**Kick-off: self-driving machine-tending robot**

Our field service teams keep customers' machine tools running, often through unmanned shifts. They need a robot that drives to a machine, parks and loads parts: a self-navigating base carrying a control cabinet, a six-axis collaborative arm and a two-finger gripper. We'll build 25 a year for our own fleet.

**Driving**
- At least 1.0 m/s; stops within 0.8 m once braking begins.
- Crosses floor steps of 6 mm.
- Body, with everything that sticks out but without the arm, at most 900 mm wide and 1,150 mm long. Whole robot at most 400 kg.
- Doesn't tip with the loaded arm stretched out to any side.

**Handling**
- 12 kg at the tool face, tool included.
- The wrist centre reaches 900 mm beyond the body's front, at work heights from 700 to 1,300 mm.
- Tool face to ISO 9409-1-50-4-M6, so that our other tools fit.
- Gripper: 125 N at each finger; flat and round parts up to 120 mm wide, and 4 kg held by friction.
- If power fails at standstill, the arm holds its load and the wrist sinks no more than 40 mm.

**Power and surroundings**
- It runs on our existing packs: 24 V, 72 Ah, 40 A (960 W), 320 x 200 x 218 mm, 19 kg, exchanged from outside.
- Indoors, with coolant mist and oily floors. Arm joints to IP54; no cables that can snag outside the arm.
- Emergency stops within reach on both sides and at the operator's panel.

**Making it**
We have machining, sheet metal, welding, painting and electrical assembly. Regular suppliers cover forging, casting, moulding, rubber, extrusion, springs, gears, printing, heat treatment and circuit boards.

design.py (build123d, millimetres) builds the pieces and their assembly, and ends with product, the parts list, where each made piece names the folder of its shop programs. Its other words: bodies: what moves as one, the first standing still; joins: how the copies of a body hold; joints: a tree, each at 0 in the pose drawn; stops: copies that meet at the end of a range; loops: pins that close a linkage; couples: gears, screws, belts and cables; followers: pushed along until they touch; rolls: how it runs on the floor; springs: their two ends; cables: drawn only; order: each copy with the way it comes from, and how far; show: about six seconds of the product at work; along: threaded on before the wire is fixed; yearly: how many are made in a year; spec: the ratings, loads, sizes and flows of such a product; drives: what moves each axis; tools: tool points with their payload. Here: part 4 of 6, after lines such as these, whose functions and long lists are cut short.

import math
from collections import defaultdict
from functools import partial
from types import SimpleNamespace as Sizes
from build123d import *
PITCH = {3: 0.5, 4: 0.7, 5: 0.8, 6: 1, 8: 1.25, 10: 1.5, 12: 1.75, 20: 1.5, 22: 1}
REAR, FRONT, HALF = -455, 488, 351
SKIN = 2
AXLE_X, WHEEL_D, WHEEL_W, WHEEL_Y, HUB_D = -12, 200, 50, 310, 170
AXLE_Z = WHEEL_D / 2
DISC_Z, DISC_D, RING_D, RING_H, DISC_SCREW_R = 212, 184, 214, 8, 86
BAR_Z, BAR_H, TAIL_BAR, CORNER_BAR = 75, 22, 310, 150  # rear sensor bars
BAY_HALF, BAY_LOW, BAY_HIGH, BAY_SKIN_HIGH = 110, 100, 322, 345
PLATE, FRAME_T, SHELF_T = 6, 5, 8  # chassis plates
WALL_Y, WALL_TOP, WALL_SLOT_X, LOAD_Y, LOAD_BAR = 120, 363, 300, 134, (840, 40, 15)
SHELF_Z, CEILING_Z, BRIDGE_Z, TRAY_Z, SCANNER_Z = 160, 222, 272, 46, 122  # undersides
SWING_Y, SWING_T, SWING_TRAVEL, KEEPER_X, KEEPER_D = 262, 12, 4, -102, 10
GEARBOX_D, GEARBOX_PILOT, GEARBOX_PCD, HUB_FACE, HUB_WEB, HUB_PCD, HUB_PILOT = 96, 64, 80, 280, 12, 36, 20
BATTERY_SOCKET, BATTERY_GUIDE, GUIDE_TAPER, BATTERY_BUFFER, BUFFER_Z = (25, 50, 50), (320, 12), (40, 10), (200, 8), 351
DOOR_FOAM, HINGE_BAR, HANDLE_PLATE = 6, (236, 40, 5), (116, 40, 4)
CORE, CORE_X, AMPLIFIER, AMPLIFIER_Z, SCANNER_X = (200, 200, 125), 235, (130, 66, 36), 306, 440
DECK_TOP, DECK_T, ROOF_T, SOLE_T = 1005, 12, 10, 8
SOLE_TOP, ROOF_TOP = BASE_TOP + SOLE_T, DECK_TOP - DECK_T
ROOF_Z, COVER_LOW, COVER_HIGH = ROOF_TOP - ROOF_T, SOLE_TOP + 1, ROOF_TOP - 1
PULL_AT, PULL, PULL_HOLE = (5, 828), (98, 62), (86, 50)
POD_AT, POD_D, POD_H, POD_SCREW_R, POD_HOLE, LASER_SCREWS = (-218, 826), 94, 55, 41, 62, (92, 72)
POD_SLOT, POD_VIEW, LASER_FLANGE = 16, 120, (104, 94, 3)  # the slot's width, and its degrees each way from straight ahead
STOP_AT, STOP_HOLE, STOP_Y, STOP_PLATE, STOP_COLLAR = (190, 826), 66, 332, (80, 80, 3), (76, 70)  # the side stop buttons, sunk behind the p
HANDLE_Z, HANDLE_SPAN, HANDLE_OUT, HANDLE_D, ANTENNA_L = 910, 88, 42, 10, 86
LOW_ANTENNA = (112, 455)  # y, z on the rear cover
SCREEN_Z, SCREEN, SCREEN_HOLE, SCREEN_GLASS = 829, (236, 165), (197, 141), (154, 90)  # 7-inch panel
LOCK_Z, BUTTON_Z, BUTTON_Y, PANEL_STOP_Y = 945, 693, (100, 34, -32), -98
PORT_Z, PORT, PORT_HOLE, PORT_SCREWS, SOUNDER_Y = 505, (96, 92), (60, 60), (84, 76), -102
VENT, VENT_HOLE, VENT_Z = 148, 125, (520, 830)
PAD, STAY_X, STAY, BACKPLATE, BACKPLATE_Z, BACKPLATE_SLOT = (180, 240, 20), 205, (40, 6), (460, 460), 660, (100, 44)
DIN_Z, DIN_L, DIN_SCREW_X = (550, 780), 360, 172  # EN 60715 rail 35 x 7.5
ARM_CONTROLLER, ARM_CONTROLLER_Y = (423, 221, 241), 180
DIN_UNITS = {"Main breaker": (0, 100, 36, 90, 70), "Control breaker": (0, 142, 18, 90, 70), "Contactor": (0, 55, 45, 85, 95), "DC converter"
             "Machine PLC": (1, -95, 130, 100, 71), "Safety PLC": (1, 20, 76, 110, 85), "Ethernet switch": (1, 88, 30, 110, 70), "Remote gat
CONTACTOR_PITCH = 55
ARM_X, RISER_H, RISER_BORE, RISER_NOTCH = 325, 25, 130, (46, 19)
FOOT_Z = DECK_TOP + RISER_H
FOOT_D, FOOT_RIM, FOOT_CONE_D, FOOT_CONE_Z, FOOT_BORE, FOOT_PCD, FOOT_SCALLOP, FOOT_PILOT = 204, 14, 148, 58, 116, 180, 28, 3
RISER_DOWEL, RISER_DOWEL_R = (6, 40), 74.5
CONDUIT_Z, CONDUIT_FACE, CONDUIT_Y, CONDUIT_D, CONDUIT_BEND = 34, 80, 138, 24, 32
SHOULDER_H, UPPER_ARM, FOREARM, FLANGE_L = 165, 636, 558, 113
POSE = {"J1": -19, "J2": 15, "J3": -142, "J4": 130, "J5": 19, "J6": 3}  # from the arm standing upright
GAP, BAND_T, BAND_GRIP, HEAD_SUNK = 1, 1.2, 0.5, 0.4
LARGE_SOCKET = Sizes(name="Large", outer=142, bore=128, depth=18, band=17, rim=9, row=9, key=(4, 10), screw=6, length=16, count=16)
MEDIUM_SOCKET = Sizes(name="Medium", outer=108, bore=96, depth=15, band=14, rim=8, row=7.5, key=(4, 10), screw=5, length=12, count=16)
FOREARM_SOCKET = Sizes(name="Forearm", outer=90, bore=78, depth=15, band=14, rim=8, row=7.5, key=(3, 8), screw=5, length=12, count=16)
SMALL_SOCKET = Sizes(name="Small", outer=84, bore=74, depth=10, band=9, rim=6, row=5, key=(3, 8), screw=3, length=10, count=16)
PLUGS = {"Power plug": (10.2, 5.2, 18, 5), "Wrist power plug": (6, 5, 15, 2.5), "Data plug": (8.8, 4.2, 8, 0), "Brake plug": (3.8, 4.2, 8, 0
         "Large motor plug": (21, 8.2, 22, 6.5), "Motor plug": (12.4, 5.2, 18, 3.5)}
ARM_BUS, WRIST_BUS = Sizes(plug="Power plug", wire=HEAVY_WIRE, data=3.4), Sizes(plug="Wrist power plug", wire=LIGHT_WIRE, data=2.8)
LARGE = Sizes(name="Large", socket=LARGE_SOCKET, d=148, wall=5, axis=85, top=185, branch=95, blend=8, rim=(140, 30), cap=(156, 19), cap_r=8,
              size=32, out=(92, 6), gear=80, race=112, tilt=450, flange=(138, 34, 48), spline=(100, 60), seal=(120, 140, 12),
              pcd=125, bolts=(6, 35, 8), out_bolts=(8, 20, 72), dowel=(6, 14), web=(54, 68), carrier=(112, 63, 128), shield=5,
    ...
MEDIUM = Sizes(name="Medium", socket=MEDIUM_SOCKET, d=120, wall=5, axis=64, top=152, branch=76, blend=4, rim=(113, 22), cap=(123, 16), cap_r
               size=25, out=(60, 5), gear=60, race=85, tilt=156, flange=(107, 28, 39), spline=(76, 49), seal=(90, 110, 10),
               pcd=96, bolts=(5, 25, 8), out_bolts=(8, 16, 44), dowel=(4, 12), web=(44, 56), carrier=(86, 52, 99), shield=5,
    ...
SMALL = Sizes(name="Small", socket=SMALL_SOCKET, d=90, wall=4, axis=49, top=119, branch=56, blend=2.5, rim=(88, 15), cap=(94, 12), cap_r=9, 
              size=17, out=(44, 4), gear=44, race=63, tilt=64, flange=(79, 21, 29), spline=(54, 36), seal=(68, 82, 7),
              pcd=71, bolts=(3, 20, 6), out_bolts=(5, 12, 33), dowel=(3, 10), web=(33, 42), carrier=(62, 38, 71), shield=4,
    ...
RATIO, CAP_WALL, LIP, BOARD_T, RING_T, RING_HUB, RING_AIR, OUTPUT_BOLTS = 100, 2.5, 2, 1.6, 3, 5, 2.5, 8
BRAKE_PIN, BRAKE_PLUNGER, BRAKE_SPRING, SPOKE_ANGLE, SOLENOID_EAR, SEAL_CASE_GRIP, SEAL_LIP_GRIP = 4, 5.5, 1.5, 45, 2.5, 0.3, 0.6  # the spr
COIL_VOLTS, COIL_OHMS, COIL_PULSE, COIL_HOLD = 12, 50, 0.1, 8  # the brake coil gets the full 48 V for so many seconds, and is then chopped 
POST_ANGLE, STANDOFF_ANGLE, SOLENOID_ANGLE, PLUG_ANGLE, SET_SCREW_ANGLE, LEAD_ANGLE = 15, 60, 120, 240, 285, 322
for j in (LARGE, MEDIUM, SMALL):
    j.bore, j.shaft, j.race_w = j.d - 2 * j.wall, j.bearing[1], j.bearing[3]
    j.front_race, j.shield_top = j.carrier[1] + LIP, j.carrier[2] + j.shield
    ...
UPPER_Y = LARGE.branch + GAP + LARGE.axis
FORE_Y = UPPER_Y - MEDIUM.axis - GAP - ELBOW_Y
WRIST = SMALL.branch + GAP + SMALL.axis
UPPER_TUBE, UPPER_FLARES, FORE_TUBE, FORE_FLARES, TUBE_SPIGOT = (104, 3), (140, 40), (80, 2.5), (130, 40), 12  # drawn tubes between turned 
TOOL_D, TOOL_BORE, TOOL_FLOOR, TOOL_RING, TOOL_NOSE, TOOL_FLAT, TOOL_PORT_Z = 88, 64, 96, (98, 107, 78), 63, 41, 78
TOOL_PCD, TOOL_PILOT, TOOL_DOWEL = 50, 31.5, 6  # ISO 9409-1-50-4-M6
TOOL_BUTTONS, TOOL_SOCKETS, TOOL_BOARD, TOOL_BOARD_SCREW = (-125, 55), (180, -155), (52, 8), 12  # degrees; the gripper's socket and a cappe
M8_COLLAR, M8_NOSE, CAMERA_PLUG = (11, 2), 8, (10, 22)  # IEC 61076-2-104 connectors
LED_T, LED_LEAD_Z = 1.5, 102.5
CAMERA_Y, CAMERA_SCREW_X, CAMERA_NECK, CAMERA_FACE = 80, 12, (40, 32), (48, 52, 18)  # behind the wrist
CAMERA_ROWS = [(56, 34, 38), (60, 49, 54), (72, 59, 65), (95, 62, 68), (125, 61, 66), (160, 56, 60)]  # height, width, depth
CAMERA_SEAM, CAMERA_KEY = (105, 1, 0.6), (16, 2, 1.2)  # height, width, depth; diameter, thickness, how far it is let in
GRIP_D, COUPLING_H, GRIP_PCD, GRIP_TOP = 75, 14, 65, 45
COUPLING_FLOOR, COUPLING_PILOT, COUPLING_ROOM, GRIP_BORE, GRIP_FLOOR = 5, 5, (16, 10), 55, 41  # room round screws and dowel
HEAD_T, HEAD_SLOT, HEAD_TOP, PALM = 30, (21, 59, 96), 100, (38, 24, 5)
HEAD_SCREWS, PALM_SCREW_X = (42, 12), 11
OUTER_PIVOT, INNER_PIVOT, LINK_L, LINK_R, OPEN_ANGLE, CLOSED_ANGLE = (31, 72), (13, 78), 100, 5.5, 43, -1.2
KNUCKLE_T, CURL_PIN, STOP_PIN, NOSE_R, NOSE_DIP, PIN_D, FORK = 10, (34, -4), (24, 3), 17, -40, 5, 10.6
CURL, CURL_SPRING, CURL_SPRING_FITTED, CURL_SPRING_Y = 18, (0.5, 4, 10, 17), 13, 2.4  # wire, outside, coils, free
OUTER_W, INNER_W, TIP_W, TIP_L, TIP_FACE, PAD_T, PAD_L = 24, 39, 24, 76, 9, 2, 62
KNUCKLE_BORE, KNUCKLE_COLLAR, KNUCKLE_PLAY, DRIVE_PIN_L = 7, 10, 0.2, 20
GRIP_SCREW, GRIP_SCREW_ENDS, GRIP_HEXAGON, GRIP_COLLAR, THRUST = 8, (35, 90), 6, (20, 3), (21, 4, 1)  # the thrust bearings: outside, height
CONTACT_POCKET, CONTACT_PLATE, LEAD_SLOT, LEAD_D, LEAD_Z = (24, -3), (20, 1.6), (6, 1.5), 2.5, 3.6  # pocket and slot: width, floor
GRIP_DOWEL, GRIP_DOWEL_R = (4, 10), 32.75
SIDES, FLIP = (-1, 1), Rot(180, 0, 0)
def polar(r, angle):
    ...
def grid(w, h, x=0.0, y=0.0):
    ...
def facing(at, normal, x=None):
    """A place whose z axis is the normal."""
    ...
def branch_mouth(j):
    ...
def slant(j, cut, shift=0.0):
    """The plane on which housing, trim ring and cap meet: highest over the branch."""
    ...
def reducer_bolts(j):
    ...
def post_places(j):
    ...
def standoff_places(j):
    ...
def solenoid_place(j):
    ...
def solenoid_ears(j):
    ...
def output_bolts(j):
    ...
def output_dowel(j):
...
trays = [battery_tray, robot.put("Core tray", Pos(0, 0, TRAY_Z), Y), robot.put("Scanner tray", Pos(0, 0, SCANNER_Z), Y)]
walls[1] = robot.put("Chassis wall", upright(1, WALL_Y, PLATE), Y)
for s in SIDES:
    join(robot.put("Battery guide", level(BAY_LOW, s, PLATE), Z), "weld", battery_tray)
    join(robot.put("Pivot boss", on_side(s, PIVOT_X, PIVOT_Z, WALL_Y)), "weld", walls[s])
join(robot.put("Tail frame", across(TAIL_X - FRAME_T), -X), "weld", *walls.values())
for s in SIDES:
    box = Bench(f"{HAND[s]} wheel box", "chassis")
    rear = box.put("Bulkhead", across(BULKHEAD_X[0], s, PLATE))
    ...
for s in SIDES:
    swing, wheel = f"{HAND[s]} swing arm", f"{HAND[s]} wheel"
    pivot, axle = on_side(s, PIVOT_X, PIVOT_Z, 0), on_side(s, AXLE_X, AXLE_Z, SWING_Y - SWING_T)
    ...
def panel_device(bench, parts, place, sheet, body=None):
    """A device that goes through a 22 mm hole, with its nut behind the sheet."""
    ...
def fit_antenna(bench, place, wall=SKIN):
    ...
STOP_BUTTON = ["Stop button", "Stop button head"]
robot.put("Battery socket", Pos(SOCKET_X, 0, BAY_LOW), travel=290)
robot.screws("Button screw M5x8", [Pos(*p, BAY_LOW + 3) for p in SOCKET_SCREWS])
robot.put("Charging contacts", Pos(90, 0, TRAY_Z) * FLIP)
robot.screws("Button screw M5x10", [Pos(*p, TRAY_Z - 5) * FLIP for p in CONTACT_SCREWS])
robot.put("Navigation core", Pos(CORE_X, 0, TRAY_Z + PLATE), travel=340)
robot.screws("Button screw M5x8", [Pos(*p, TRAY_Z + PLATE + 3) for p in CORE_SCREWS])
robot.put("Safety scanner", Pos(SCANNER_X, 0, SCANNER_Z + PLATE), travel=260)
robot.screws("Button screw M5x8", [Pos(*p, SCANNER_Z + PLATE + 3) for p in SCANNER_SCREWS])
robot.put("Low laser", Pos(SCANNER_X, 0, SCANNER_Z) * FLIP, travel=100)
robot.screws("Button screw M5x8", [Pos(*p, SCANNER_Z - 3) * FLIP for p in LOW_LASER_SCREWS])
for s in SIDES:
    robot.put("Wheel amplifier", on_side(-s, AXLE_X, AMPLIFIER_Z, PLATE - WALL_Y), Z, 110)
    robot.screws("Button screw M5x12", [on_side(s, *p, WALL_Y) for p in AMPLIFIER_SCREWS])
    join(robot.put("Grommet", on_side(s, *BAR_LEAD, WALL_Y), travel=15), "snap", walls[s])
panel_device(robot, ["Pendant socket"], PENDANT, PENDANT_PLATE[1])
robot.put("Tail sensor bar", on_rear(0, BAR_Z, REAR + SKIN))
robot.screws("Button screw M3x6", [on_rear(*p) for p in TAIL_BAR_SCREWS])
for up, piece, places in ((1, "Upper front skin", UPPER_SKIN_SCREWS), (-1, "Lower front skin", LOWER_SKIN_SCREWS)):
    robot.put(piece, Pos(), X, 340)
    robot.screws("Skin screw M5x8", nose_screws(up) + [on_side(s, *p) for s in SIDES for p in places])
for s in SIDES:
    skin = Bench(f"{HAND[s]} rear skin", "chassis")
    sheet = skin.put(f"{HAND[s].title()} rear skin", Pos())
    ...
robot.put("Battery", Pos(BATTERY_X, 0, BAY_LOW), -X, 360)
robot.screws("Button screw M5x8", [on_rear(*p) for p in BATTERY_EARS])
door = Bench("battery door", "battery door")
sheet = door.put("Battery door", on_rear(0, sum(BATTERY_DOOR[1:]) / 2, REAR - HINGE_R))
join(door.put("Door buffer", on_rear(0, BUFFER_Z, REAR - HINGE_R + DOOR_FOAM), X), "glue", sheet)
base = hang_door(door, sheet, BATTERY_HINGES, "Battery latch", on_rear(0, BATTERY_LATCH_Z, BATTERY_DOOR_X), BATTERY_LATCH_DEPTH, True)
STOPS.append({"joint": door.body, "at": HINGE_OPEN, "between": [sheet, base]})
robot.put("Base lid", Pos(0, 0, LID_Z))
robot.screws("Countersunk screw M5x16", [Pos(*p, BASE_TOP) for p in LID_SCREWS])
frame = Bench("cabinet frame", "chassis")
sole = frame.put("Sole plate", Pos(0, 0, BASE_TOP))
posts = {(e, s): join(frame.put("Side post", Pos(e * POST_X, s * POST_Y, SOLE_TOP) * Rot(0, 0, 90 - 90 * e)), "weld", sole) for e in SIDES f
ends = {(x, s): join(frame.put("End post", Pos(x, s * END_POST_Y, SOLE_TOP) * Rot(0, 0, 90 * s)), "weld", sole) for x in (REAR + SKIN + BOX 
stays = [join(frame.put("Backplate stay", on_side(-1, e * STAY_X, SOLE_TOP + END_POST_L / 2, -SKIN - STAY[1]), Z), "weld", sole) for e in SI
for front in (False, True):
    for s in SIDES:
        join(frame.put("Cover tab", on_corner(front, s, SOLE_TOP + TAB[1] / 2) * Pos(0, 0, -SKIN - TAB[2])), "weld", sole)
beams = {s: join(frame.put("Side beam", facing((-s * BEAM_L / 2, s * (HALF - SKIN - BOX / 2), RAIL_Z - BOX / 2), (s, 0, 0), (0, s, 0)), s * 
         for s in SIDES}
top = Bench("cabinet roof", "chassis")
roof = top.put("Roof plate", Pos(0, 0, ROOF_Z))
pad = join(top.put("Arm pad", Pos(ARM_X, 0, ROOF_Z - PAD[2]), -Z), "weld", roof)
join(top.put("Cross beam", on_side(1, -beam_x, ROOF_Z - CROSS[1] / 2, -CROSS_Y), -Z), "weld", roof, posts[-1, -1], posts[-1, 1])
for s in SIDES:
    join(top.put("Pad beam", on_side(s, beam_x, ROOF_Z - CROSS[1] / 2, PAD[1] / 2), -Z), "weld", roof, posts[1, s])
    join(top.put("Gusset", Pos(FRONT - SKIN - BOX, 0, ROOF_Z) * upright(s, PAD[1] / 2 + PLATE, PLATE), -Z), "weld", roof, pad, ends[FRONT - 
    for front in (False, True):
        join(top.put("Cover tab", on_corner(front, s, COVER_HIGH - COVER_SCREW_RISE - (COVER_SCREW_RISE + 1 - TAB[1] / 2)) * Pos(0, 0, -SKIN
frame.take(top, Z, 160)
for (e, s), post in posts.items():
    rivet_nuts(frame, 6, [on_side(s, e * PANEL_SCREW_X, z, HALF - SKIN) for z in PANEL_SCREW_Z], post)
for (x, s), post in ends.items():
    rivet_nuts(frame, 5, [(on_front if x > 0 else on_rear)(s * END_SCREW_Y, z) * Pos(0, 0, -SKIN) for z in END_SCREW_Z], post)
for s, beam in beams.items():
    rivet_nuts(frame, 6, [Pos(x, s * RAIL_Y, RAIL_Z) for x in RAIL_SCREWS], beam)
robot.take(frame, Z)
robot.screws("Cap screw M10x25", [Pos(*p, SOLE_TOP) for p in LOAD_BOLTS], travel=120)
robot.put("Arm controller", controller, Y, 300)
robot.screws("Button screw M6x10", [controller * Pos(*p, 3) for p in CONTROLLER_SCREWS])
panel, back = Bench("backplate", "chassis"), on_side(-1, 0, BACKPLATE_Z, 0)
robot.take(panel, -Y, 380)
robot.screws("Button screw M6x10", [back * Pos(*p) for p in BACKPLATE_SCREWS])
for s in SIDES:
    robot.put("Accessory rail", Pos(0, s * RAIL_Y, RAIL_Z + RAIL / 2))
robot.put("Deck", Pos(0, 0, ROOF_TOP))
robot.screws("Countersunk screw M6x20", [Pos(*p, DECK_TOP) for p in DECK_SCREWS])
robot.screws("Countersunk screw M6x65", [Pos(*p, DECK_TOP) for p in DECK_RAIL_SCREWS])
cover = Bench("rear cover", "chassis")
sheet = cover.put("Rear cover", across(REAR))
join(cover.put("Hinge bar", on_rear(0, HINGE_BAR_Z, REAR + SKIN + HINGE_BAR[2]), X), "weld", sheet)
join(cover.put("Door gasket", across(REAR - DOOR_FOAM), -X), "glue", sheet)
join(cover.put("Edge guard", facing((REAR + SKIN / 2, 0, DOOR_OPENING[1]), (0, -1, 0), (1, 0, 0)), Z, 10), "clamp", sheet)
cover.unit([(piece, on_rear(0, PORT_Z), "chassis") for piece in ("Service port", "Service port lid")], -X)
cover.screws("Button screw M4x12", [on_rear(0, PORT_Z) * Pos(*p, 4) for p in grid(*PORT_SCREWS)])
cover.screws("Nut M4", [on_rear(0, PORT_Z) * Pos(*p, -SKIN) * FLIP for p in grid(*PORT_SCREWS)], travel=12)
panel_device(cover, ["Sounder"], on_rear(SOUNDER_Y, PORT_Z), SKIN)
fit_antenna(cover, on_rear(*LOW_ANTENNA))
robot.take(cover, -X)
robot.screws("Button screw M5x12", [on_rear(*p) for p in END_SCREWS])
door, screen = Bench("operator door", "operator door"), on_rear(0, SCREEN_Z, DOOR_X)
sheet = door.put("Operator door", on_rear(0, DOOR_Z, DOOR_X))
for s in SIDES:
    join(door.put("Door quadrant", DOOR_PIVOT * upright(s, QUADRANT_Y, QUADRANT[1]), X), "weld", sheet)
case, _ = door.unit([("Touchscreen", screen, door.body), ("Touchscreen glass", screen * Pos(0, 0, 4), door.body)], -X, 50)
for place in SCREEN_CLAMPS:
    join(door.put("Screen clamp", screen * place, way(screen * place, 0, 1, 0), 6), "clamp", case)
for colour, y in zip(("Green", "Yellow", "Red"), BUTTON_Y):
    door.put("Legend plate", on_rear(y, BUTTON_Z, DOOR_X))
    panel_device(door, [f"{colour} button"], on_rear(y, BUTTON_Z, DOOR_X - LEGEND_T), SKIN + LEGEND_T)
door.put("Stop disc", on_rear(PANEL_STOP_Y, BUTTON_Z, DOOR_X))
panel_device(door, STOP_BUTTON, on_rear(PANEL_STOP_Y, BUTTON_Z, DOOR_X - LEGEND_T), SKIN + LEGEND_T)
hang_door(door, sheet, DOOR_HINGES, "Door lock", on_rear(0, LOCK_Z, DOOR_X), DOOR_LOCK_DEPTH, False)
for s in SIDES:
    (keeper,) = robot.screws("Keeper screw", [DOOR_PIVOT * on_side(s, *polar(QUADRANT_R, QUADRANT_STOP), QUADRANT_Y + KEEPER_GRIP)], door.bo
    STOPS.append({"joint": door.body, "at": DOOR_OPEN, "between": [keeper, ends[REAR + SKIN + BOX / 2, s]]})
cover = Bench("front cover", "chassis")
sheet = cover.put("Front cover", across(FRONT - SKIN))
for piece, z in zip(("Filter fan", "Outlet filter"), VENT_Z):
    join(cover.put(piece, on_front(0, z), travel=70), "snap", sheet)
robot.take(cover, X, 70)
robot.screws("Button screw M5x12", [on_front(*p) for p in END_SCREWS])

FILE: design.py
for s in SIDES:
    robot.put("Front corner cover", Pos() if s > 0 else Pos(0, 0, COVER_LOW + COVER_HIGH) * FLIP, way(on_corner(True, s, 0)), 80)
    cover, handle = Bench(f"{HAND[s]} corner cover", "chassis"), on_corner(False, s, HANDLE_Z)
    cover.put(f"{HAND[s].title()} corner cover", Pos())
    backed = SKIN + HANDLE_PLATE[2]
    cover.put("Handle plate", handle * Pos(0, 0, -backed), -way(handle))
    fit_antenna(cover, handle, backed)
    cover.put("Guard handle", handle)
    cover.screws("Button screw M5x16", [handle * Pos(k * HANDLE_SPAN / 2, 0, -backed) * FLIP for k in SIDES])
    robot.take(cover, way(handle), 80)
    robot.screws("Button screw M6x10", cover_screws(False, s) + cover_screws(True, s))
    cover, pod = Bench(f"{HAND[s]} side panel", "chassis"), on_side(s, *POD_AT)
    sheet = cover.put("Side panel", upright(s, HALF, SKIN))
    stop = on_side(s, *STOP_AT, STOP_Y)
    collar = join(cover.put("Stop collar", stop, -s * Y), "weld", sheet)
    join(cover.put("Stop plate", stop * Pos(0, 0, -STOP_PLATE[2]), -s * Y), "weld", collar)
    panel_device(cover, STOP_BUTTON, stop, STOP_PLATE[2])
    join(cover.put("Recessed pull", on_side(s, *PULL_AT)), "snap", sheet)
    cover.put("Side laser", pod * Pos(0, 0, -SKIN), -s * Y, 50)
    cover.screws("Button screw M3x6", [pod * Pos(*p) for p in grid(*LASER_SCREWS)])
    cover.put("Laser guard", pod * Rot(0, 0, 90 + 90 * s), travel=50)
    cover.screws("Tapping screw 2.9x13", [pod * Pos(*p, -SKIN - LASER_FLANGE[2]) * FLIP for p in POD_SCREWS])
    robot.take(cover, s * Y, 60)
    robot.screws("Button screw M6x16", [on_side(s, *p) for p in PANEL_SCREWS])

# ---------------------------------------------------------------- arm
FOOT = Pos(ARM_X, 0, FOOT_Z)
SHOULDER = FOOT * Pos(0, 0, SHOULDER_H) * Rot(0, 0, POSE["J1"])
UPPER = SHOULDER * Rot(0, POSE["J2"], 0) * Pos(0, UPPER_Y, 0)
FORE = UPPER * Pos(0, FORE_Y - UPPER_Y, UPPER_ARM) * Rot(0, POSE["J3"], 0)
WRIST_1 = FORE * Pos(0, WRIST, FOREARM) * Rot(0, POSE["J4"], 0)
WRIST_2 = WRIST_1 * Pos(0, 0, WRIST) * Rot(0, 0, POSE["J5"])
TOOL = WRIST_2 * Rot(0, -90, 0) * Rot(0, 0, POSE["J6"])
GRIPPER = TOOL * Pos(0, 0, FLANGE_L)


def module_at(j, place):
    return place * Pos(0, 0, -j.axis)


HOUSINGS = {"J1": module_at(LARGE, SHOULDER), "J2": module_at(LARGE, UPPER * facing((0, 0, 0), (0, 1, 0), (-1, 0, 0))),
            "J3": module_at(MEDIUM, UPPER * facing((0, 0, UPPER_ARM), (0, 1, 0), (1, 0, 0))), "J4": module_at(SMALL, FORE * facing((0, 0, FOREARM), (0, -1, 0), (-1, 0, 0))),
            "J5": module_at(SMALL, WRIST_1 * FLIP), "J6": module_at(SMALL, WRIST_2 * facing((0, 0, 0), (1, 0, 0), (0, -1, 0)))}
# Joint: size, the body of its housing, the body of its output flange, the socket that this plugs into, range, speed
AXES = {"J1": (LARGE, "shoulder", "chassis", FOOT * Pos(0, 0, FOOT_H), 270, 120),
        "J2": (LARGE, "upper arm", "shoulder", HOUSINGS["J1"] * branch_mouth(LARGE), 180, 120),
        "J3": (MEDIUM, "upper arm", "forearm", FORE * ELBOW_MOUTHS[0][1], 166, 180),
        "J4": (SMALL, "forearm", "wrist 1", HOUSINGS["J5"] * branch_mouth(SMALL), 180, 150),
        "J5": (SMALL, "wrist 1", "wrist 2", HOUSINGS["J6"] * branch_mouth(SMALL), 180, 150),
        "J6": (SMALL, "wrist 2", "tool", TOOL * TOOL_MOUTH, 270, 180)}
TURNS = {"J1": SHOULDER, "J2": UPPER * Rot(-90, 0, 0), "J3": FORE * Rot(-90, 0, 0), "J4": WRIST_1 * Rot(-90, 0, 0), "J5": WRIST_2, "J6": TOOL}


def build_joint(name):
    j, body, other, mouth, reach, speed = AXES[name]
    at, out, rotor, size = HOUSINGS[name], mouth * Pos(0, 0, GAP), f"{name} rotor", j.name
    rear, front = way(at), -way(at)

    def bearing(z):
        return [(f"{size} bearing outer ring", at * Pos(0, 0, z), body), (f"{size} bearing inner ring", at * Pos(0, 0, z), rotor)]

    spindle = Bench(rotor, rotor)
    shaft = spindle.put(f"{size} rotor shaft", at)
    magnets = join(spindle.put(f"{size} rotor", at, travel=90), "glue", shaft)
    races = [spindle.unit(bearing(z), come, 40) for z, come in ((j.front_race, front), (j.rear_race, rear))]
    for _, inner in races:
        join(inner, "press", shaft)
    motor = Bench(f"{name} cartridge", body)
    carrier = motor.put(f"{size} carrier", at)
    stator = join(motor.put(f"{size} stator", at, travel=60), "glue", carrier)
    motor.take(spindle, rear, 100)
    shield = motor.put(f"{size} shield", at)
    join(races[0][0], "glue", carrier)  # the rear bearing floats in the shield
    join(motor.put(f"{size} slot edging", at * lead_slot_place(j)), "glue", shield)
    motor.screws(f"{size} standoff", [at * Pos(*p, j.shield_top) for p in standoff_places(j)], travel=15)
    slip = join(motor.put(f"{size} tolerance ring", at, body=rotor), "press", shaft)
    join(motor.put(f"{size} brake star", at, body=rotor), "press", slip)
    hub = join(motor.put(f"{size} encoder hub", at, body=rotor), "glue", shaft)
    join(motor.put(f"{size} motor encoder", at * Pos(0, 0, j.ring_z), body=rotor), "glue", hub)
    steady = at * Pos(0, 0, j.steady_z)
    join(motor.unit([(f"{size} tube bearing outer ring", steady, rotor), (f"{size} tube bearing inner ring", steady, other)], rear)[0], "glue", hub)
    solenoid = at * solenoid_place(j)
    plunger = solenoid * brake_pin_place(j)
    brake = motor.unit([(f"{size} brake solenoid", solenoid, body), (f"{size} brake pin", plunger, f"{name} brake pin")], rear)
    motor.screws("Cap screw M3x6", [solenoid * Pos(*p, SOLENOID_EAR) for p in solenoid_ears(j)])
    *_, output, spline, wave = motor.unit([(f"{size} output bearing outer ring", at, body), (f"{size} circular spline", at, body), (f"{size} output bearing inner ring", out, other),
                                           (f"{size} flexspline", out, other), (f"{size} wave generator", at, rotor)], front)
    join(wave, "glue", shaft)  # the flat drives it; the compound only keeps it against its shoulder
    motor.dowel(j.dowel, out * Pos(*output_dowel(j), j.dowel[1] - GAP) * FLIP, output, other)
    module = Bench(name, body)
    housing = module.put(f"{size} housing", at)
    module.take(motor, front, j.board + 10)
    module.screws(f"Cap screw M{j.bolts[0]}x{j.bolts[1]}", [at * Pos(*p, j.flange[1]) * FLIP for p in reducer_bolts(j)])
    join(module.put(f"{size} lip seal", at, front), "press", housing)
    flange = Bench(f"{name} output", other)
    disc = flange.put(f"{size} output flange", out)
    flange.key(j.socket, mouth, disc)
    join(flange.put(f"{size} seal sleeve", out), "glue", disc)
    tube = join(flange.put(f"{size} cable tube", out), "glue", disc)
    join(flange.put(f"{size} cable bush", out * Pos(0, 0, -GAP) * FLIP), "glue", tube)
    module.take(flange, front, j.tube_end + 10)
    module.screws(f"Cap screw M{j.out_bolts[0]}x{j.out_bolts[1]}", [out * Pos(*p, -GAP) * FLIP for p in output_bolts(j)], other)
    drive = Bench(f"{name} drive board", body)
    board = drive.put(f"{size} drive board", at * Pos(0, 0, j.board))
    for piece, place in board_sockets(j).values():
        join(drive.put(piece, at * place), "solder", board)
    module.take(drive, rear)
    module.screws("Cap screw M3x6", [at * Pos(*p, j.board + BOARD_T) for p in standoff_places(j)])
    encoder = at * Pos(0, 0, j.tube_end - RING_T - RING_HUB) * Rot(0, 0, SET_SCREW_ANGLE)
    module.put(f"{size} joint encoder", encoder, body=other)
    module.screws("Set screw M3x4", [encoder * encoder_screw(j)], other)
    join(module.put(f"{size} cable bush", out * Pos(0, 0, j.tube_end), body=other), "glue", tube)
    module.screws(f"{size} cap post", [at * Pos(*p, j.web[1]) for p in post_places(j)], travel=j.post + 15)
    join(module.put(f"{size} cap gasket", at * Location(slant(j, j.rim)), rear, 80), "glue", housing)
    cover = Bench(f"{name} cap", body)
    join(cover.put(f"{size} trim ring", at), "glue", cover.put(f"{size} cap", at, travel=60))
    module.take(cover, rear, 80)
    module.screws("Cap screw M3x8", [at * Pos(*p, j.top - j.cap_boss + CAP_WALL) for p in post_places(j)])
    on, moves = (other, body) if name in ("J1", "J2") else (body, other)
    hinge(name, on, moves, TURNS[name], range=[-reach - POSE[name], reach - POSE[name]])
    hinge(rotor, body, rotor, TURNS[name])
    # The coil holds the pin back and the solenoid's spring drives it out; the star's slip on its tolerance ring is no joint
    JOINTS.append({"name": f"{name} brake", "type": "slide", "on": body, "moves": f"{name} brake pin", "at": point(plunger, 0, 0, 0), "axis": list(way(plunger)),
                   "range": [0, j.stroke], "holds_by": brake})
    STOPS.extend({"joint": f"{name} brake", "at": end, "between": brake} for end in (0, j.stroke))
    COUPLES.append({"follows": rotor, "drive": name, "ratio": RATIO if moves == body else -RATIO, "between": [wave, spline], "unit": True})
    DRIVES.append({"joint": name, "by": [stator, magnets], "rated": j.torque[0], "peak": j.torque[1], "speed": speed, "brake": True})
    return module


def build_tube(name, body, flares, sockets, first, last):
    """Two end fittings and the drawn tube between them; the dowels' holes are reamed after welding."""
    bench = Bench(name + " tube", body)
    root = bench.put(f"{name} root", first)
    middle = join(bench.put(f"{name} tube", first * Pos(0, 0, flares[0])), "weld", root)
    end = join(bench.put(f"{name} end", last, way(first)), "weld", middle)
    for k, mouth, fitting in zip(sockets, (first, last), (root, end)):
        bench.key(k, mouth, fitting)
    return bench


MODULES = {name: build_joint(name) for name in AXES}
BRANCHES = {name: HOUSINGS[name] * branch_mouth(AXES[name][0]) for name in AXES}
arm = build_tube("Upper arm", "upper arm", UPPER_FLARES, (LARGE_SOCKET, MEDIUM_SOCKET), BRANCHES["J2"], BRANCHES["J3"])
arm.plug(MODULES["J2"], LARGE_SOCKET, BRANCHES["J2"], "upper arm", -1)
arm.plug(MODULES["J3"], MEDIUM_SOCKET, BRANCHES["J3"], "upper arm", -1)
arm.plug(MODULES["J1"], LARGE_SOCKET, BRANCHES["J1"], "shoulder", -1)
fore = build_tube("Forearm", "forearm", FORE_FLARES, (FOREARM_SOCKET, SMALL_SOCKET), FORE * ELBOW_MOUTHS[1][1], BRANCHES["J4"])
elbow = Bench("elbow", "forearm")
elbow.put("Elbow", FORE)
fore.plug(elbow, FOREARM_SOCKET, FORE * ELBOW_MOUTHS[1][1], "forearm", -1)
fore.plug(MODULES["J4"], SMALL_SOCKET, BRANCHES["J4"], "forearm", -1)
arm.plug(fore, MEDIUM_SOCKET, AXES["J3"][3], "forearm", -1)

tool = Bench("tool flange", "tool")
flange = tool.put("Tool flange", TOOL)
tool.put("Tool board", TOOL * Pos(0, 0, TOOL_FLOOR), -way(TOOL), 60)
tool.screws("Cap screw M3x6", [TOOL * Pos(s * TOOL_BOARD_SCREW, 0, TOOL_FLOOR - 2) * FLIP for s in SIDES])
join(tool.put("LED strip", TOOL), "glue", flange)
join(tool.put("Light ring", TOOL), "glue", flange)
tool.dowel((TOOL_DOWEL, 12), TOOL * Pos(*TOOL_DOWEL_AT, FLANGE_L - 7), flange)
for angle in TOOL_BUTTONS:
    tool.put("Teach button", TOOL * tool_port(angle))
for port in (*map(tool_port, TOOL_SOCKETS), CAMERA_PORT):
    tool.put("Tool socket", TOOL * port)
tool.put("Socket cap", TOOL * tool_port(TOOL_SOCKETS[1]))
wrist = MODULES["J6"]
wrist.plug(tool, SMALL_SOCKET, AXES["J6"][3], "tool", -1)
wrist.put("Camera plug", TOOL * CAMERA_PORT, body="tool")  # the small plug at its lead's other end goes through the housing's neck
case = wrist.put("Camera housing", TOOL, way(TOOL, 0, 1, 0), body="tool")
wrist.screws("Cap screw M4x14", [TOOL * CAMERA_PORT * Pos(s * CAMERA_SCREW_X, 0, 6) for s in SIDES], "tool", 85)
join(wrist.put("Camera key", TOOL * Pos(0, CAMERA_Y, CAMERA_ROWS[0][0] + CAMERA_KEY[2]) * FLIP, travel=10, body="tool"), "glue", case)
join(wrist.put("Camera", TOOL * Pos(0, CAMERA_Y), travel=65, body="tool"), "glue", case)
wrist.plug(MODULES["J5"], SMALL_SOCKET, BRANCHES["J6"], "wrist 2")
arm.plug(wrist, SMALL_SOCKET, BRANCHES["J5"], "wrist 1", -1)
riser = Bench("riser", "chassis")
ring = riser.put("Riser", Pos(ARM_X, 0, DECK_TOP))
for x, y in FOOT_DOWELS:
    join(riser.put("Dowel {}x{}".format(*RISER_DOWEL), Pos(ARM_X + x, y, DECK_TOP - DOWEL_OUT)), "press", ring)
robot.take(riser, Z)
foot = Bench("foot", "chassis")
foot.put("Foot", FOOT)
foot.put("Conduit elbow", FOOT * CONDUIT_PORT)
robot.take(foot, Z, 60)
robot.screws("Cap screw M10x80", [FOOT * Pos(*p, FOOT_RIM) for p in FOOT_BOLTS])
robot.plug(arm, LARGE_SOCKET, AXES["J1"][3], "chassis")

# ---------------------------------------------------------------- gripper
hand = Bench("gripper", "tool")
head = hand.put("Gripper head", GRIPPER)
join(hand.put("Screw bush", GRIPPER * Pos(0, 0, HEAD_SLOT[2])), "press", head)
hand.put("Palm", GRIPPER * Pos(0, 0, HEAD_TOP))
hand.screws("Countersunk screw M3x10", [GRIPPER * Pos(s * PALM_SCREW_X, 0, HEAD_TOP + PALM[2]) for s in SIDES])
crosshead = hand.put("Crosshead", GRIPPER * Pos(0, 0, CROSSHEAD_Z), way(GRIPPER, 1, 0, 0), 70, "crosshead")


def thrust_bearing(place):
    hand.unit([("Thrust bearing washer", place, "tool"), ("Thrust bearing needles", place, "gripper screw")], -way(GRIPPER), 20)


thrust_bearing(GRIPPER * Pos(0, 0, THRUST_TOP) * FLIP)
screw = hand.put("Gripper screw", GRIPPER, -way(GRIPPER), 60, "gripper screw")
thrust_bearing(GRIPPER * Pos(0, 0, GRIP_TOP))
shell = hand.put("Gripper base", GRIPPER, -way(GRIPPER))
hand.screws("Countersunk screw M4x12", [GRIPPER * Pos(*p, GRIP_FLOOR) * FLIP for p in grid(*HEAD_SCREWS)])
motor, output = hand.unit([("Gripper motor", GRIPPER * Pos(0, 0, GRIP_FLOOR), "tool"), ("Gripper motor output", GRIPPER * Pos(0, 0, GRIP_FLOOR), "gripper screw")], -way(GRIPPER), 45)
hand.screws("Countersunk screw M3x8", [GRIPPER * Pos(*p, GRIP_TOP) for p in GRIP_MOTOR_SCREWS])
join(hand.put("Contact plate", GRIPPER * Pos(0, 0, GRIP_MOTOR_REAR) * FLIP), "glue", motor)
join(hand.put("Gripper lamp", GRIPPER * LAMP_PORT, travel=15), "glue", shell)
FINGER_TURN, GRIP_TURNS = OPEN_ANGLE - CLOSED_ANGLE, 360 * CROSSHEAD_TRAVEL / PITCH[GRIP_SCREW]
for name, side in (("upper", GRIPPER), ("lower", GRIPPER * Rot(0, 0, 180))):
    crank, blocks, finger, link, tip = (f"{name} {body}" for body in ("knuckle", "blocks", "finger", "link", "tip"))
    outer, inner = (side * Pos(x, 0, z) for x, z in (OUTER_PIVOT, INNER_PIVOT))
    end, closing = inner * Pos(LINK_END[0], 0, LINK_END[1]), Rot(90, 0, 0)

    def pin(bench, length, place, at, y, body, into, come=1):
        piece = "Finger pivot" if length == HEAD_T else f"Dowel {PIN_D}x{length}"
        return join(bench.put(piece, place * facing((at[0], come * y, at[1]), (0, come, 0)), travel=length + 10, body=body), "press", into)

    driver = Bench(crank, crank)
    knuckle = driver.put("Knuckle", outer)
    nose_pin = outer * closing * Pos(*NOSE_PIN)
    for turn in (Pos(), FLIP):
        join(driver.put("Knuckle bush", outer * closing * turn * Pos(0, 0, KNUCKLE_T / 2)), "press", knuckle)
    join(driver.put("Drive pin bush", nose_pin * Pos(0, 0, -KNUCKLE_T / 2)), "press", knuckle)
    drive_pin = driver.put("Drive pin", nose_pin * Pos(0, 0, -DRIVE_PIN_L / 2), body=blocks)
    for turn in (Pos(), FLIP):
        join(driver.put("Slide block", nose_pin * turn * Pos(0, 0, FORK / 2), body=blocks), "press", drive_pin)
    hand.take(driver, way(side, 1, 0, 0))
    pin(hand, HEAD_T, outer, (0, 0), -HEAD_T / 2, "tool", head)
    for s in SIDES:
        seat = outer * closing * SPRING_WAY * facing((SPRING_END, 0, s * CURL_SPRING_Y), (-1, 0, 0))
        spring = hand.put("Curl spring", seat, way(side, 0, -s, 0), 10, crank)
        SPRINGS.append({"copy": spring, "from": [crank, point(seat, 0, 0, 0)], "to": [finger, point(seat, 0, 0, CURL_SPRING_FITTED)]})
    fork = hand.put("Outer finger", outer, way(side, 1, 0, 1), body=finger)
    pin(hand, OUTER_W, outer, CURL_PIN, -OUTER_W / 2, finger, fork)
    stop = pin(hand, OUTER_W, outer, STOP_PIN, -OUTER_W / 2, finger, fork)
    leaning = inner * Rot(0, OPEN_ANGLE, 0)
    straddle = hand.put("Inner link", leaning, travel=50, body=link)
    for come in SIDES:
        pin(hand, 8, inner, (0, 0), INNER_W / 2 - 8, link, straddle, come)
    blade = Bench(tip, tip)
    join(blade.put("Fingertip", end), "glue", blade.put("Finger pad", end * facing((-TIP_FACE, 0, TIP_L - PAD_L / 2), (-1, 0, 0), (0, 0, 1))))
    hand.take(blade, way(side), 30)
    pin(hand, OUTER_W, end, (0, 0), -OUTER_W / 2, link, straddle)
    pin(hand, OUTER_W, end, TIP_PIN, -OUTER_W / 2, finger, fork)
    hinge(crank, "tool", crank, outer * closing, range=[0, FINGER_TURN])
    hinge(f"{name} curl", crank, finger, outer * closing * Pos(*CURL_PIN), range=[-CURL, 0])
    hinge(link, "tool", link, inner * closing, range=[0, FINGER_TURN])
    hinge(tip, link, tip, end * closing, range=[-FINGER_TURN, FINGER_TURN])
    JOINTS.append({"name": blocks, "type": "slide", "on": "crosshead", "moves": blocks, "at": point(nose_pin, 0, 0, 0), "axis": list(way(side, 1, 0, 0)), "range": [-NOSE_R - NOSE_PIN[0], 0]})
    FOLLOWERS.append({"joint": f"{name} curl", "between": [stop, knuckle], "toward": 1})
    LOOPS += [{"between": [finger, tip], "at": point(outer, LINK_END[0], 0, LINK_END[1]), "axis": list(way(side, 0, 1, 0))},
              {"between": [blocks, crank], "at": point(nose_pin, 0, 0, 0), "axis": list(way(side, 0, 1, 0))}]
hinge("grip", "tool", "gripper screw", GRIPPER, range=[0, round(GRIP_TURNS)])
JOINTS.append({"name": "crosshead", "type": "slide", "on": "tool", "moves": "crosshead", "at": point(GRIPPER, 0, 0, CROSSHEAD_Z), "axis": list(way(GRIPPER)), "range": [-CROSSHEAD_TRAVEL, 0]})
COUPLES.append({"follows": "crosshead", "drive": "grip", "ratio": -PITCH[GRIP_SCREW] / 360, "between": [crosshead, screw]})
DRIVES.append({"joint": "grip", "by": [motor, output], "rated": 1.3, "peak": 2, "speed": 2500})
mount = Bench("coupling", "tool")
coupling = mount.put("Gripper coupling", GRIPPER)
for p in GRIP_DOWELS:
    mount.dowel(GRIP_DOWEL, GRIPPER * Pos(*p, COUPLING_H - GRIP_DOWEL[1] / 2), coupling)
for piece in ("Spring contacts", "Lead grommet"):  # they come on the lead, which is laid in from above
    join(mount.put(piece, GRIPPER), "glue", coupling)
robot.take(mount, way(GRIPPER))
robot.screws("Countersunk screw M6x12", [GRIPPER * Pos(*p, COUPLING_FLOOR) for p in TOOL_BOLTS], "tool")
robot.put("Tool plug", TOOL * tool_port(TOOL_SOCKETS[0]), travel=15, body="tool")
robot.take(hand, way(GRIPPER))
robot.screws("Cap screw M4x30", [GRIPPER * Pos(*p, GRIP_BOLT_Z) for p in GRIP_BOLTS], "tool")
ORDER.extend(robot.steps)

# ================================================================ cables
POWER, RETURN, SIGNAL, NETWORK, SAFETY = "#b3261e rubber", "black rubber", "#77787a rubber", "#2d7d46 rubber", "#d9b31c rubber"


def on(body, place, *corners):
    return [(body, (place * Pos(*p)).position) for p in corners]


def fixed(*corners):
    return on("chassis", Pos(), *corners)


def cable(d, finish, corners):
    """Straight runs between the corners, which are rounded to seven diameters, or as far as the runs leave room."""
    runs = [b - a for (_, a), (_, b) in zip(corners, corners[1:])]
    room = [run.length / (1 if k in (0, len(runs) - 1) else 2) - 0.05 for k, run in enumerate(runs)]
    ways = [run.normalized() for run in runs]
    through = [(*corners[0], ways[0])]
    for k, (body, p) in enumerate(corners[1:-1]):
        back = min(room[k], room[k + 1], max(7 * d * math.tan(math.radians(ways[k].get_angle(ways[k + 1])) / 2), d))
        through += [(body, p - ways[k] * back, ways[k]), (body, p + ways[k + 1] * back, ways[k + 1])]
    through.append((*corners[-1], ways[-1]))
    through = [a for a, b in zip(through, through[1:]) if (a[1] - b[1]).length > 0.2] + through[-1:]
    CABLES.append({"d": d, "finish": finish, "through": [[body, [round(v, 2) for v in p], [round(v, 4) for v in heading]] for body, p, heading in through]})


# ---------------------------------------------------------------- base
CORE_TOP, CORE_REAR, CORE_FRONT = TRAY_Z + PLATE + CORE[2], CORE_X - CORE[0] / 2, CORE_X + CORE[0] / 2
AMPLIFIER_Y, BAR_BACK = WALL_Y - PLATE - AMPLIFIER[2] / 2, REAR + SKIN + 16

for s, finish in zip(SIDES, (RETURN, POWER)):
    cable(7, finish, fixed((SOCKET_X, 6 * s, BAY_LOW + BATTERY_SOCKET[2]), (SOCKET_X, 6 * s, 250), (CORE_X - 50, 6 * s, 250), (CORE_X - 50, 6 * s, CORE_TOP)))
    cable(7, finish, fixed((CONTACT_SCREWS[0][0], 4 * s, TRAY_Z), (CONTACT_SCREWS[0][0], 4 * s, 100), (CORE_REAR, 4 * s, 100)))
    cable(10, RETURN, fixed((CORE_X, 90 * s, CORE_TOP), (CORE_X, 90 * s, AMPLIFIER_Z), (AXLE_X + AMPLIFIER[0] / 2, 90 * s, AMPLIFIER_Z)))
    cable(5, POWER, fixed((CORE_X - 25, 90 * s, CORE_TOP), (CORE_X - 25, 90 * s, AMPLIFIER_Z - 27), (AXLE_X + AMPLIFIER[0] / 2, 90 * s, AMPLIFIER_Z - 27)))  # always on: logic, brake and its release
    cable(8, RETURN, on("chassis", Pos(AXLE_X, s * AMPLIFIER_Y, AMPLIFIER_Z - AMPLIFIER[1] / 2), (0, 0, 0), (0, 0, -25), (-28, -4 * s, -62))
          + on(f"{HAND[s]} swing arm", Pos(AXLE_X, s * (SWING_Y - SWING_T - 167), AXLE_Z + GEARBOX_D / 2), (0, 0, 25), (0, 0, 0)))
    cable(4, SIGNAL, fixed((185, 35 * s, CORE_TOP), (185, 35 * s, 325), (185, 200 * s, 325), (AXLE_X + 70, 200 * s, 325), (AXLE_X, 290 * s, DISC_Z + DISC_LEAD[1]), (AXLE_X, s * HALF, DISC_Z + DISC_LEAD[1])))
    cable(3, SIGNAL, fixed((BAR_BACK, 80 * s, BAR_Z), (BAR_LEAD[0], 80 * s, BAR_Z), (BAR_LEAD[0], 160 * s, BAR_LEAD[1])) + on("chassis", on_corner(False, s, BAR_Z), (60 * s, 0, -32), (60 * s, 0, -SKIN - 8)))
cable(4, SIGNAL, on("chassis", PENDANT, (0, 0, -25), (0, 0, -60)) + fixed((-200, 175, 333), (205, 175, 333), (205, 20, 333), (205, 20, CORE_TOP)))
cable(4, SIGNAL, fixed((CORE_REAR, 15, BAR_Z), (BAR_BACK, 15, BAR_Z)))
cable(6, SAFETY, fixed((CORE_FRONT, 0, SCANNER_Z + 30), (SCANNER_X - 48, 0, SCANNER_Z + 30)))
cable(5, SIGNAL, fixed((CORE_FRONT, 0, SCANNER_Z - 20), (SCANNER_X - 29, 0, SCANNER_Z - 20)))


# ---------------------------------------------------------------- cabinet
def terminal(name, up, rise, depth=25, aside=0):
    """A terminal on top of (1) or under (-1) a unit on the rails, and the first corner of its wire."""
    row, x, _, height, _ = DIN_UNITS[name]
    return fixed(*[(x + aside, -DIN_H - depth, DIN_Z[row] + up * (height / 2 + z)) for z in (0, rise)])


def link(d, finish, first, last, *between):
    cable(d, finish, [*first, *fixed(*between), *reversed(last)])


def into_controller(x, y, z):
    """From the controller's top, through the slot in the backplate."""
    top = SOLE_TOP + ARM_CONTROLLER[2]
    return fixed((x, y, top), (x, y, z))


def behind_door(y, z, depth):
    """From the back of a device in the door, down past the hinge and up again: the loop pays out over the sill as the door opens."""
    return on("operator door", on_rear(y, z, DOOR_X), (0, 0, -depth), (0, 0, -depth - 25)) + on("operator door", DOOR_PIVOT, (60, y, -60)) + on("chassis", DOOR_PIVOT, (120, y, 30), (150, y, 30))


SECOND = -CONTACTOR_PITCH
link(11, RETURN, fixed((CORE_REAR, -50, 150), (DIN_UNITS["Main breaker"][1], -50, 150)), terminal("Main breaker", -1, 60, 42))
for y, finish, unit, depth in ((-78, SAFETY, "Safety PLC", 55), (-70, SAFETY, "Safety PLC", 45), (-62, NETWORK, "Ethernet switch", 45)):
    link(6, finish, fixed((150, y, CORE_TOP), (150, y, 215), (126, y, 260)), terminal(unit, -1, 28, depth), (126, y, 697))
for depth, finish in ((20, POWER), (34, RETURN)):
    link(7, finish, terminal("Main breaker", 1, 24, depth), terminal("Contactor", 1, 26, depth))
    link(7, finish, terminal("Contactor", -1, 28, depth), terminal("Contactor", -1, 28, depth, SECOND))
    link(7, finish, terminal("Contactor", 1, 43 + depth, depth + 15, SECOND - 8 + depth / 2), into_controller(depth / 2 - 8, 110, BACKPLATE_Z))
link(5, RETURN, terminal("Main breaker", 1, 22, 48), terminal("Control breaker", 1, 22, 15))
link(5, RETURN, terminal("Control breaker", -1, 50, 12), terminal("DC converter", -1, 40, 12, 15))
link(5, RETURN, terminal("DC converter", -1, 25), terminal("Terminal strip", -1, 52))
for aside in (0, SECOND):
    link(3, SAFETY, terminal("Safety PLC", -1, 50, 62, aside / 2 + 20), terminal("Contactor", 1, 50, 70, aside))
for k, unit in enumerate(("Machine PLC", "Safety PLC", "Ethernet switch", "Remote gateway")):
    link(4, POWER, terminal("Terminal strip", 1, 128 - 6 * k, 10, 8 * k - 12), terminal(unit, -1, 20 + 6 * k + 5 * (k == 0), 10, 8))
link(4, POWER, terminal("Terminal strip", 1, 82.5, 24, 20), into_controller(-24, 130, BACKPLATE_Z), (-24, -31.5, BACKPLATE_Z))
link(4, SAFETY, terminal("Safety PLC", -1, 60, 30, 4), into_controller(24, 130, BACKPLATE_Z + 5))
link(5, NETWORK, terminal("Ethernet switch", -1, 50, 30), into_controller(38, 150, BACKPLATE_Z + 8), (38, -37, 670))
link(5, NETWORK, terminal("Ethernet switch", 1, 22, 10), terminal("Remote gateway", 1, 22, 10))
link(5, NETWORK, terminal("Ethernet switch", 1, 25, 20), terminal("Machine PLC", 1, 30, 20, 40))
link(4, RETURN, terminal("Terminal strip", -1, 70, 15, -15), fixed((FRONT - 60, 0, VENT_Z[0]), (FRONT - 110, 0, VENT_Z[0])), (-100, -110, 452), (200, -110, 452))
link(5, NETWORK, behind_door(8, SCREEN_Z, 40), terminal("Ethernet switch", 1, 45, 32), (-280, -40, 880))
link(4, POWER, behind_door(-8, SCREEN_Z, 40), terminal("Terminal strip", -1, 40, 22, -22), (-260, -30, 482))
link(4, SAFETY, behind_door(PANEL_STOP_Y, BUTTON_Z, 42 - LEGEND_T), terminal("Safety PLC", 1, 34, 50, -25), (-285, -58, 869))
for s, row, over in ((1, (70, 8, 32), [(100, 60, 905)]), (-1, (22, 62, 30), [])):  # the left one passes over the backplate
    link(5, SAFETY, on("chassis", on_side(s, *STOP_AT, STOP_Y), (0, 0, -42), (0, 0, -90)), terminal("Safety PLC", 1, *row), *over)
for k, y in enumerate(BUTTON_Y):
    link(3, SIGNAL, behind_door(y, BUTTON_Z, 42 - LEGEND_T), fixed(*[(215 - 6 * k, -25, z) for z in (CORE_TOP, 215 - 6 * k)]),
         (-280 - 6 * k, -25, 420 - 6 * k), (46 - 6 * k, -25, 420 - 6 * k), (46 - 6 * k, -25, 215 - 6 * k))
link(3, SIGNAL, fixed((REAR + 25, SOUNDER_Y, PORT_Z), (-280, SOUNDER_Y, PORT_Z)), terminal("Machine PLC", -1, 30, 45, -50), (-280, -52, 700))
link(5, NETWORK, fixed((REAR + 25, 0, PORT_Z), (-360, 0, PORT_Z)), terminal("Ethernet switch", 1, 58, 46), (-260, -70, PORT_Z + 20), (-260, -70, 893))
link(3, RETURN, on("chassis", on_rear(*LOW_ANTENNA), (0, 0, -12), (0, 0, -130)), terminal("Remote gateway", 1, 110, 65), (-243, -88, 560), (-243, -88, 945))
for s in SIDES:
    link(5, SAFETY, on("chassis", on_side(s, *POD_AT), (0, 0, -SKIN - 40), (0, 0, -140)), terminal("Safety PLC", 1, 80, 25 - 12 * s, 20), (-140, 60 * s, 915), (-90, 12 * s - 33, 915))
    link(3, RETURN, on("chassis", on_corner(False, s, HANDLE_Z), (0, 0, -12), (0, 0, -90)), terminal("Remote gateway", 1, 100, 40 - 8 * s), (-120, 8 * s - 47, 935))


# ---------------------------------------------------------------- arm
def off_plug(j, use, pin, rise):
    """Where a wire leaves the back of a plug, and the corner at this height over the board."""
    piece, place = board_sockets(j)[use]
    *_, height, pitch = PLUGS[piece]
    return [point(place, pin * pitch, 0, z) for z in (height, rise)]


def off_bus(j, row, core):
    """Cores 0 and 1 are the power wires, and 2 is the data cable, which bends a little lower."""
    bus = j.buses[row == "tube"]
    rise = PLUGS[bus.plug][2] + 3 * bus.wire + 0.1
    return off_plug(j, row + " data", 0, rise - bus.data) if core == 2 else off_plug(j, row + " power", core - 0.5, rise)


def down_tube(name, core, aside):
    """From the drive board through the hollow shaft, where the cables twist, to the output flange."""
    (j, body, other, *_), at = AXES[name], HOUSINGS[name]
    back, bend = off_bus(j, "tube", core)
    return on(body, at, back, bend, (0, aside, bend[2]), (0, aside, j.board - 15)) + on(other, at, (0, aside, 10))


def out_branch(name, core, aside):
    """From the drive board, down beside the motor, to the middle of the branch."""
    j, body, *_ = AXES[name]
    back, bend = off_bus(j, "branch", core)
    return on(body, HOUSINGS[name], back, bend, (aside, j.cable_r, bend[2]), (aside, j.cable_r, j.axis))


def harness(bus, first, last):
    """Two power wires, and the cable with the CAN pair, the camera's pair and the standby rail, side by side; first and last give their corners from the two ends."""
    flip = math.copysign(1, (first(0, 1)[-1][1] - first(0, -1)[-1][1]).dot(last(0, 1)[-1][1] - last(0, -1)[-1][1]))
    pitch = (bus.wire + bus.data) / 2 + 0.2
    for core, (d, finish) in enumerate(((bus.wire, POWER), (bus.wire, RETURN), (bus.data, NETWORK))):
        cable(d, finish, first(core, (core - 1) * pitch) + last(core, (core - 1) * pitch * flip)[::-1])


def from_controller(core, aside):
    top = SOLE_TOP + ARM_CONTROLLER[2]
    return fixed((170 + aside, CONDUIT_Y, top), (170 + aside, CONDUIT_Y, top + 60), (ARM_X + aside, CONDUIT_Y, top + 230)) + on("chassis", FOOT, (aside, CONDUIT_Y, CONDUIT_Z), (aside, 0, CONDUIT_Z))


harness(ARM_BUS, from_controller, partial(down_tube, "J1"))
harness(ARM_BUS, partial(out_branch, "J1"), partial(down_tube, "J2"))
harness(ARM_BUS, partial(out_branch, "J2"), partial(out_branch, "J3"))
harness(WRIST_BUS, lambda core, a: down_tube("J3", core, a) + on("forearm", HOUSINGS["J3"], (0, a, -GAP - 20)), lambda core, a: out_branch("J4", core, a) + on("forearm", FORE, (-a, 0, 0)))
harness(WRIST_BUS, partial(down_tube, "J4"), partial(out_branch, "J5"))
harness(WRIST_BUS, partial(down_tube, "J5"), partial(out_branch, "J6"))
TOOL_PLUGS = TOOL_FLOOR - TOOL_BOARD[1]
harness(WRIST_BUS, partial(down_tube, "J6"), lambda core, a: on("tool", TOOL, (a, 0, TOOL_PLUGS), (a, 0, TOOL_PLUGS - 15)))
for name, (j, body, *_) in AXES.items():
    at, under = HOUSINGS[name], j.shield_top + j.standoff / 2
    for phase in (-1, 0, 1):  # up through the shield, round the board's rim and over to the plug
        back, bend = off_plug(j, "motor", phase, PLUGS[j.plug][2] + 3 * j.wire + 0.1)
        slot, notch = ((x, y + 1.3 * phase * j.wire) for x, y in (polar(r, LEAD_ANGLE) for r in (j.lead_r, j.notch_r)))
        cable(j.wire, RETURN, on(body, at, (*slot, j.stator[3]), (*slot, under), (*notch, under), (*notch, bend[2]), bend, back))
    back, bend = off_plug(j, "brake", 0, PLUGS["Brake plug"][2] + 5)
    notch = polar(j.notch_r - j.notch / 2 + 3, LEAD_ANGLE)
    cable(1.5, POWER, on(body, at * solenoid_place(j), *[(-1, j.solenoid[1] / 2 + y, j.pin_z + 3) for y in (0, j.lead_r / 4 + 3)])
          + on(body, at, *[(*polar(1.05 * j.lead_r, angle), j.shield_top + 4) for angle in (185, 240, 295)], (*notch, j.shield_top + 4), (*notch, bend[2]), bend, back))
cable(1.5, POWER, on("tool", TOOL, (0, -TOOL_RING[2] / 2, LED_LEAD_Z), (0, 0, LED_LEAD_Z), (0, 0, TOOL_FLOOR)))
cable(3, NETWORK, on("tool", TOOL, (0, 17, TOOL_PLUGS), (0, 17, TOOL_PORT_Z), (0, TOOL_FLAT - 12, TOOL_PORT_Z)))
cable(3, NETWORK, on("tool", TOOL, (0, TOOL_FLAT + CAMERA_PLUG[1], TOOL_PORT_Z), (0, CAMERA_Y, TOOL_PORT_Z), (0, CAMERA_Y, CAMERA_ROWS[-1][0] - 58)))
cable(1.5, SIGNAL, on("tool", TOOL * Pos(0, CAMERA_Y), (0, 0, CAMERA_ROWS[0][0] + CAMERA_KEY[2]), (0, 0, 64), (8, 8, 72), (8, 8, CAMERA_ROWS[-1][0] - 58)))
for angle, d, r in ((TOOL_SOCKETS[0], 2.5, 5), (TOOL_SOCKETS[1], 2.5, 8), (TOOL_BUTTONS[0], 1.5, 11), (TOOL_BUTTONS[1], 1.5, 11)):
    cable(d, SIGNAL, on("tool", TOOL * Rot(0, 0, angle), (r, 0, TOOL_PLUGS), (r, 0, TOOL_PORT_Z), (TOOL_D / 2 - 12, 0, TOOL_PORT_Z)))
cable(LEAD_D, RETURN, on("tool", TOOL * tool_port(TOOL_SOCKETS[0]) * TOOL_PLUG_ARM, (0, 0, TOOL_PLUG_L))
      + on("tool", GRIPPER, (-TOOL_D / 2 - TOOL_PLUG_ARM.position.Z, 0, LEAD_Z), (-GRIP_BORE / 2, 0, LEAD_Z), (-CONTACT_POCKET[0] / 2, 0, LEAD_Z - 0.8)))


# ================================================================ materials, finishes and bought units
S235, DC01, CRMO, A356 = "mild steel S235", "steel DC01", "alloy steel 42CrMo4", "aluminium A356"
AL5052, AL6061, AL7075 = "aluminium 5052-H32", "aluminium 6061-T6", "aluminium 7075-T6"
GREY, DARK, BLACK, TAUPE, PALE, ANODISED, STEEL = "#aba89d paint", "#56564f paint", "black paint", "#726c65 paint", "#c8c7c3 paint", "#1c1c1e anodised aluminium", "steel"
BAND = "#55524d rubber"
WHEEL_DRIVE = "servo gearmotor 24 V 400 W, planetary gearbox 20:1, with 1.2 N m 11 W brake and encoder"
GRIP_DRIVE = "flat servo actuator 24 V, 53 x 35, with planetary gearbox 10:1, 1.3 N m rated, 420 rpm, encoder, status LED, and a driver that draws 1.2 A at most"
THRUST_BEARING = "needle thrust bearing AXK 0821 with two hardened washers, 8 x 21 x 4, 7.8 kN"
CASTER, HINGE_UNIT = "twin-wheel swivel caster 125 mm, 150 kg", "weld-on torque hinge 50 mm, 3.5 N m, with 90 degree stop"
STOP_SWITCH, SCREEN_UNIT, PORT_UNIT = "emergency stop switch 22 mm, two NC contacts 24 V", "7-inch touchscreen 24 V 12 W", "programming port with clear lid"


def reducer(j):
    return f"hollow strain wave reducer size {j.size}, {RATIO}:1, sealed, with crossed roller bearing for {j.tilt} N m of tilt, {j.shock} N m momentary peak"


def frameless(j):
    return f"frameless servo motor {j.stator[0]} mm, 48 V {j.watts} W"


def pin_brake(j):
    return f"pin brake solenoid {COIL_VOLTS} V {COIL_VOLTS ** 2 / COIL_OHMS:.1f} W, for over-excitation at 48 V for {COIL_PULSE} s, holds on {COIL_HOLD} V, spring applied with {BRAKE_SPRING} N, {j.stroke} mm stroke"


def lip_seal(j):
    return "rotary lip seal {} x {} x {}, rubber case".format(*j.seal)


def ball_bearing(bearing):
    return "deep groove ball bearing {}-2RS {} x {} x {}".format(*bearing)


def made(name, material, finish):
    return {"folder": name.lower().replace(" ", "_"), "material": material, "finish": finish}


def bought(what, finish=None, grams=None, threads=None, **more):
    return {key: value for key, value in dict(bought=what, finish=finish, grams=grams, threads=threads, **more).items() if value}


def male(d, z0, z1):
    return [{"male": True, "d": d, "pitch": PITCH[d], "from": [0, 0, z0], "to": [0, 0, z1]}]


def female(d, points, z0, z1):
    return [{"male": False, "d": d, "pitch": PITCH[d], "from": [*p, z0], "to": [*p, z1]} for p in points]


def output_threads(j):
    return female(j.out_bolts[0], output_bolts(j), j.out[1], j.out[1] + j.out_bolts[1] - 3)


def encoder_thread(j):
    return [{"male": False, "d": 3, "pitch": PITCH[3], "from": point(encoder_screw(j), 0, 0, 0), "to": point(encoder_screw(j), 0, 0, -4)}]


def spacer(length, stud):
    return male(3, 0, -stud) + female(3, [(0, 0)], length, length - 8)


def arm_pose(**angles):
    return {name: angle - POSE[name] for name, angle in angles.items()}


if __name__ == "__main__":
    assembly = Compound(children=[
        *copies("Battery tray", make_battery_tray()),  # Battery tray
        *copies("Core tray", make_core_tray()),  # Core tray
        *copies("Scanner tray", make_scanner_tray()),  # Scanner tray
        *copies("Chassis wall", make_chassis_wall()),  # Chassis wall
        *copies("Tail frame", make_tail_frame()),  # Tail frame
        *copies("Bulkhead", make_bulkhead()),  # Bulkhead
        *copies("Pivot lug", make_pivot_lug()),  # Pivot lug
        *copies("Keeper lug", make_keeper_lug()),  # Keeper lug
        *copies("Pivot boss", make_pivot_boss()),  # Pivot boss
        *copies("Battery guide", make_battery_guide()),  # Battery guide
        *copies("Spring bridge", make_spring_bridge()),  # Spring bridge
        *copies("Rear shelf", make_rear_shelf()),  # Rear shelf
        *copies("Front shelf", make_front_shelf()),  # Front shelf
        *copies("Slot ceiling", make_slot_ceiling()),  # Slot ceiling
        *copies("Stop plate", make_stop_plate()),  # Stop plate
        *copies("Stop collar", make_stop_collar()),  # Stop collar
        *copies("Pendant plate", make_pendant_plate()),  # Pendant plate
        *copies("Side frame", make_side_frame()),  # Side frame
        *copies("Load bar", make_load_bar()),  # Load bar
        *copies("Nose tab", make_nose_tab()),  # Nose tab
        *copies("Swing arm", make_swing_arm()),  # Swing arm
        *copies("Pivot tube", make_pivot_tube()),  # Pivot tube
        *copies("Spring pad", make_spring_pad()),  # Spring pad
        *copies("Spring seat", make_spring_seat()),  # Spring seat
        *copies("Spring plate", make_spring_plate()),  # Spring plate
        *copies("Wheel spring", make_wheel_spring()),  # Wheel spring
        *copies("Wheel hub", make_wheel_hub()),  # Wheel hub
        *copies("Base lid", make_lid()),  # Base lid
        *copies("Upper front skin", make_front_skin(1)),  # Upper front skin
        *copies("Lower front skin", make_front_skin(-1)),  # Lower front skin
        *copies("Right rear skin", make_rear_skin(-1)),  # Right rear skin
        *copies("Left rear skin", make_rear_skin(1)),  # Left rear skin
        *copies("Side skin", make_side_skin()),  # Side skin
        *copies("Light disc", make_light_disc()),  # Light disc
        *copies("Light bezel", make_light_bezel()),  # Light bezel
        *copies("Service hatch", make_hatch()),  # Service hatch
        *copies("Door buffer", make_door_buffer()),  # Door buffer
        *copies("Hinge bar", make_hinge_bar()),  # Hinge bar
        *copies("Handle plate", make_handle_plate()),  # Handle plate
        *copies("Battery door", make_battery_door()),  # Battery door
        *copies("Sole plate", make_sole_plate()),  # Sole plate
        *copies("Side post", make_side_post()),  # Side post
        *copies("End post", make_end_post()),  # End post
        *copies("Backplate stay", make_stay()),  # Backplate stay
        *copies("Cover tab", make_cover_tab()),  # Cover tab
        *copies("Side beam", make_side_beam()),  # Side beam
        *copies("Roof plate", make_roof_plate()),  # Roof plate
        *copies("Arm pad", make_arm_pad()),  # Arm pad
        *copies("Cross beam", make_cross_beam()),  # Cross beam
        *copies("Pad beam", make_pad_beam()),  # Pad beam
        *copies("Gusset", make_gusset()),  # Gusset
        *copies("Backplate", make_backplate()),  # Backplate
        *copies("Accessory rail", make_rail()),  # Accessory rail
        *copies("Deck", make_deck()),  # Deck
        *copies("Rear cover", make_end_cover(False)),  # Rear cover
        *copies("Front cover", make_end_cover(True)),  # Front cover
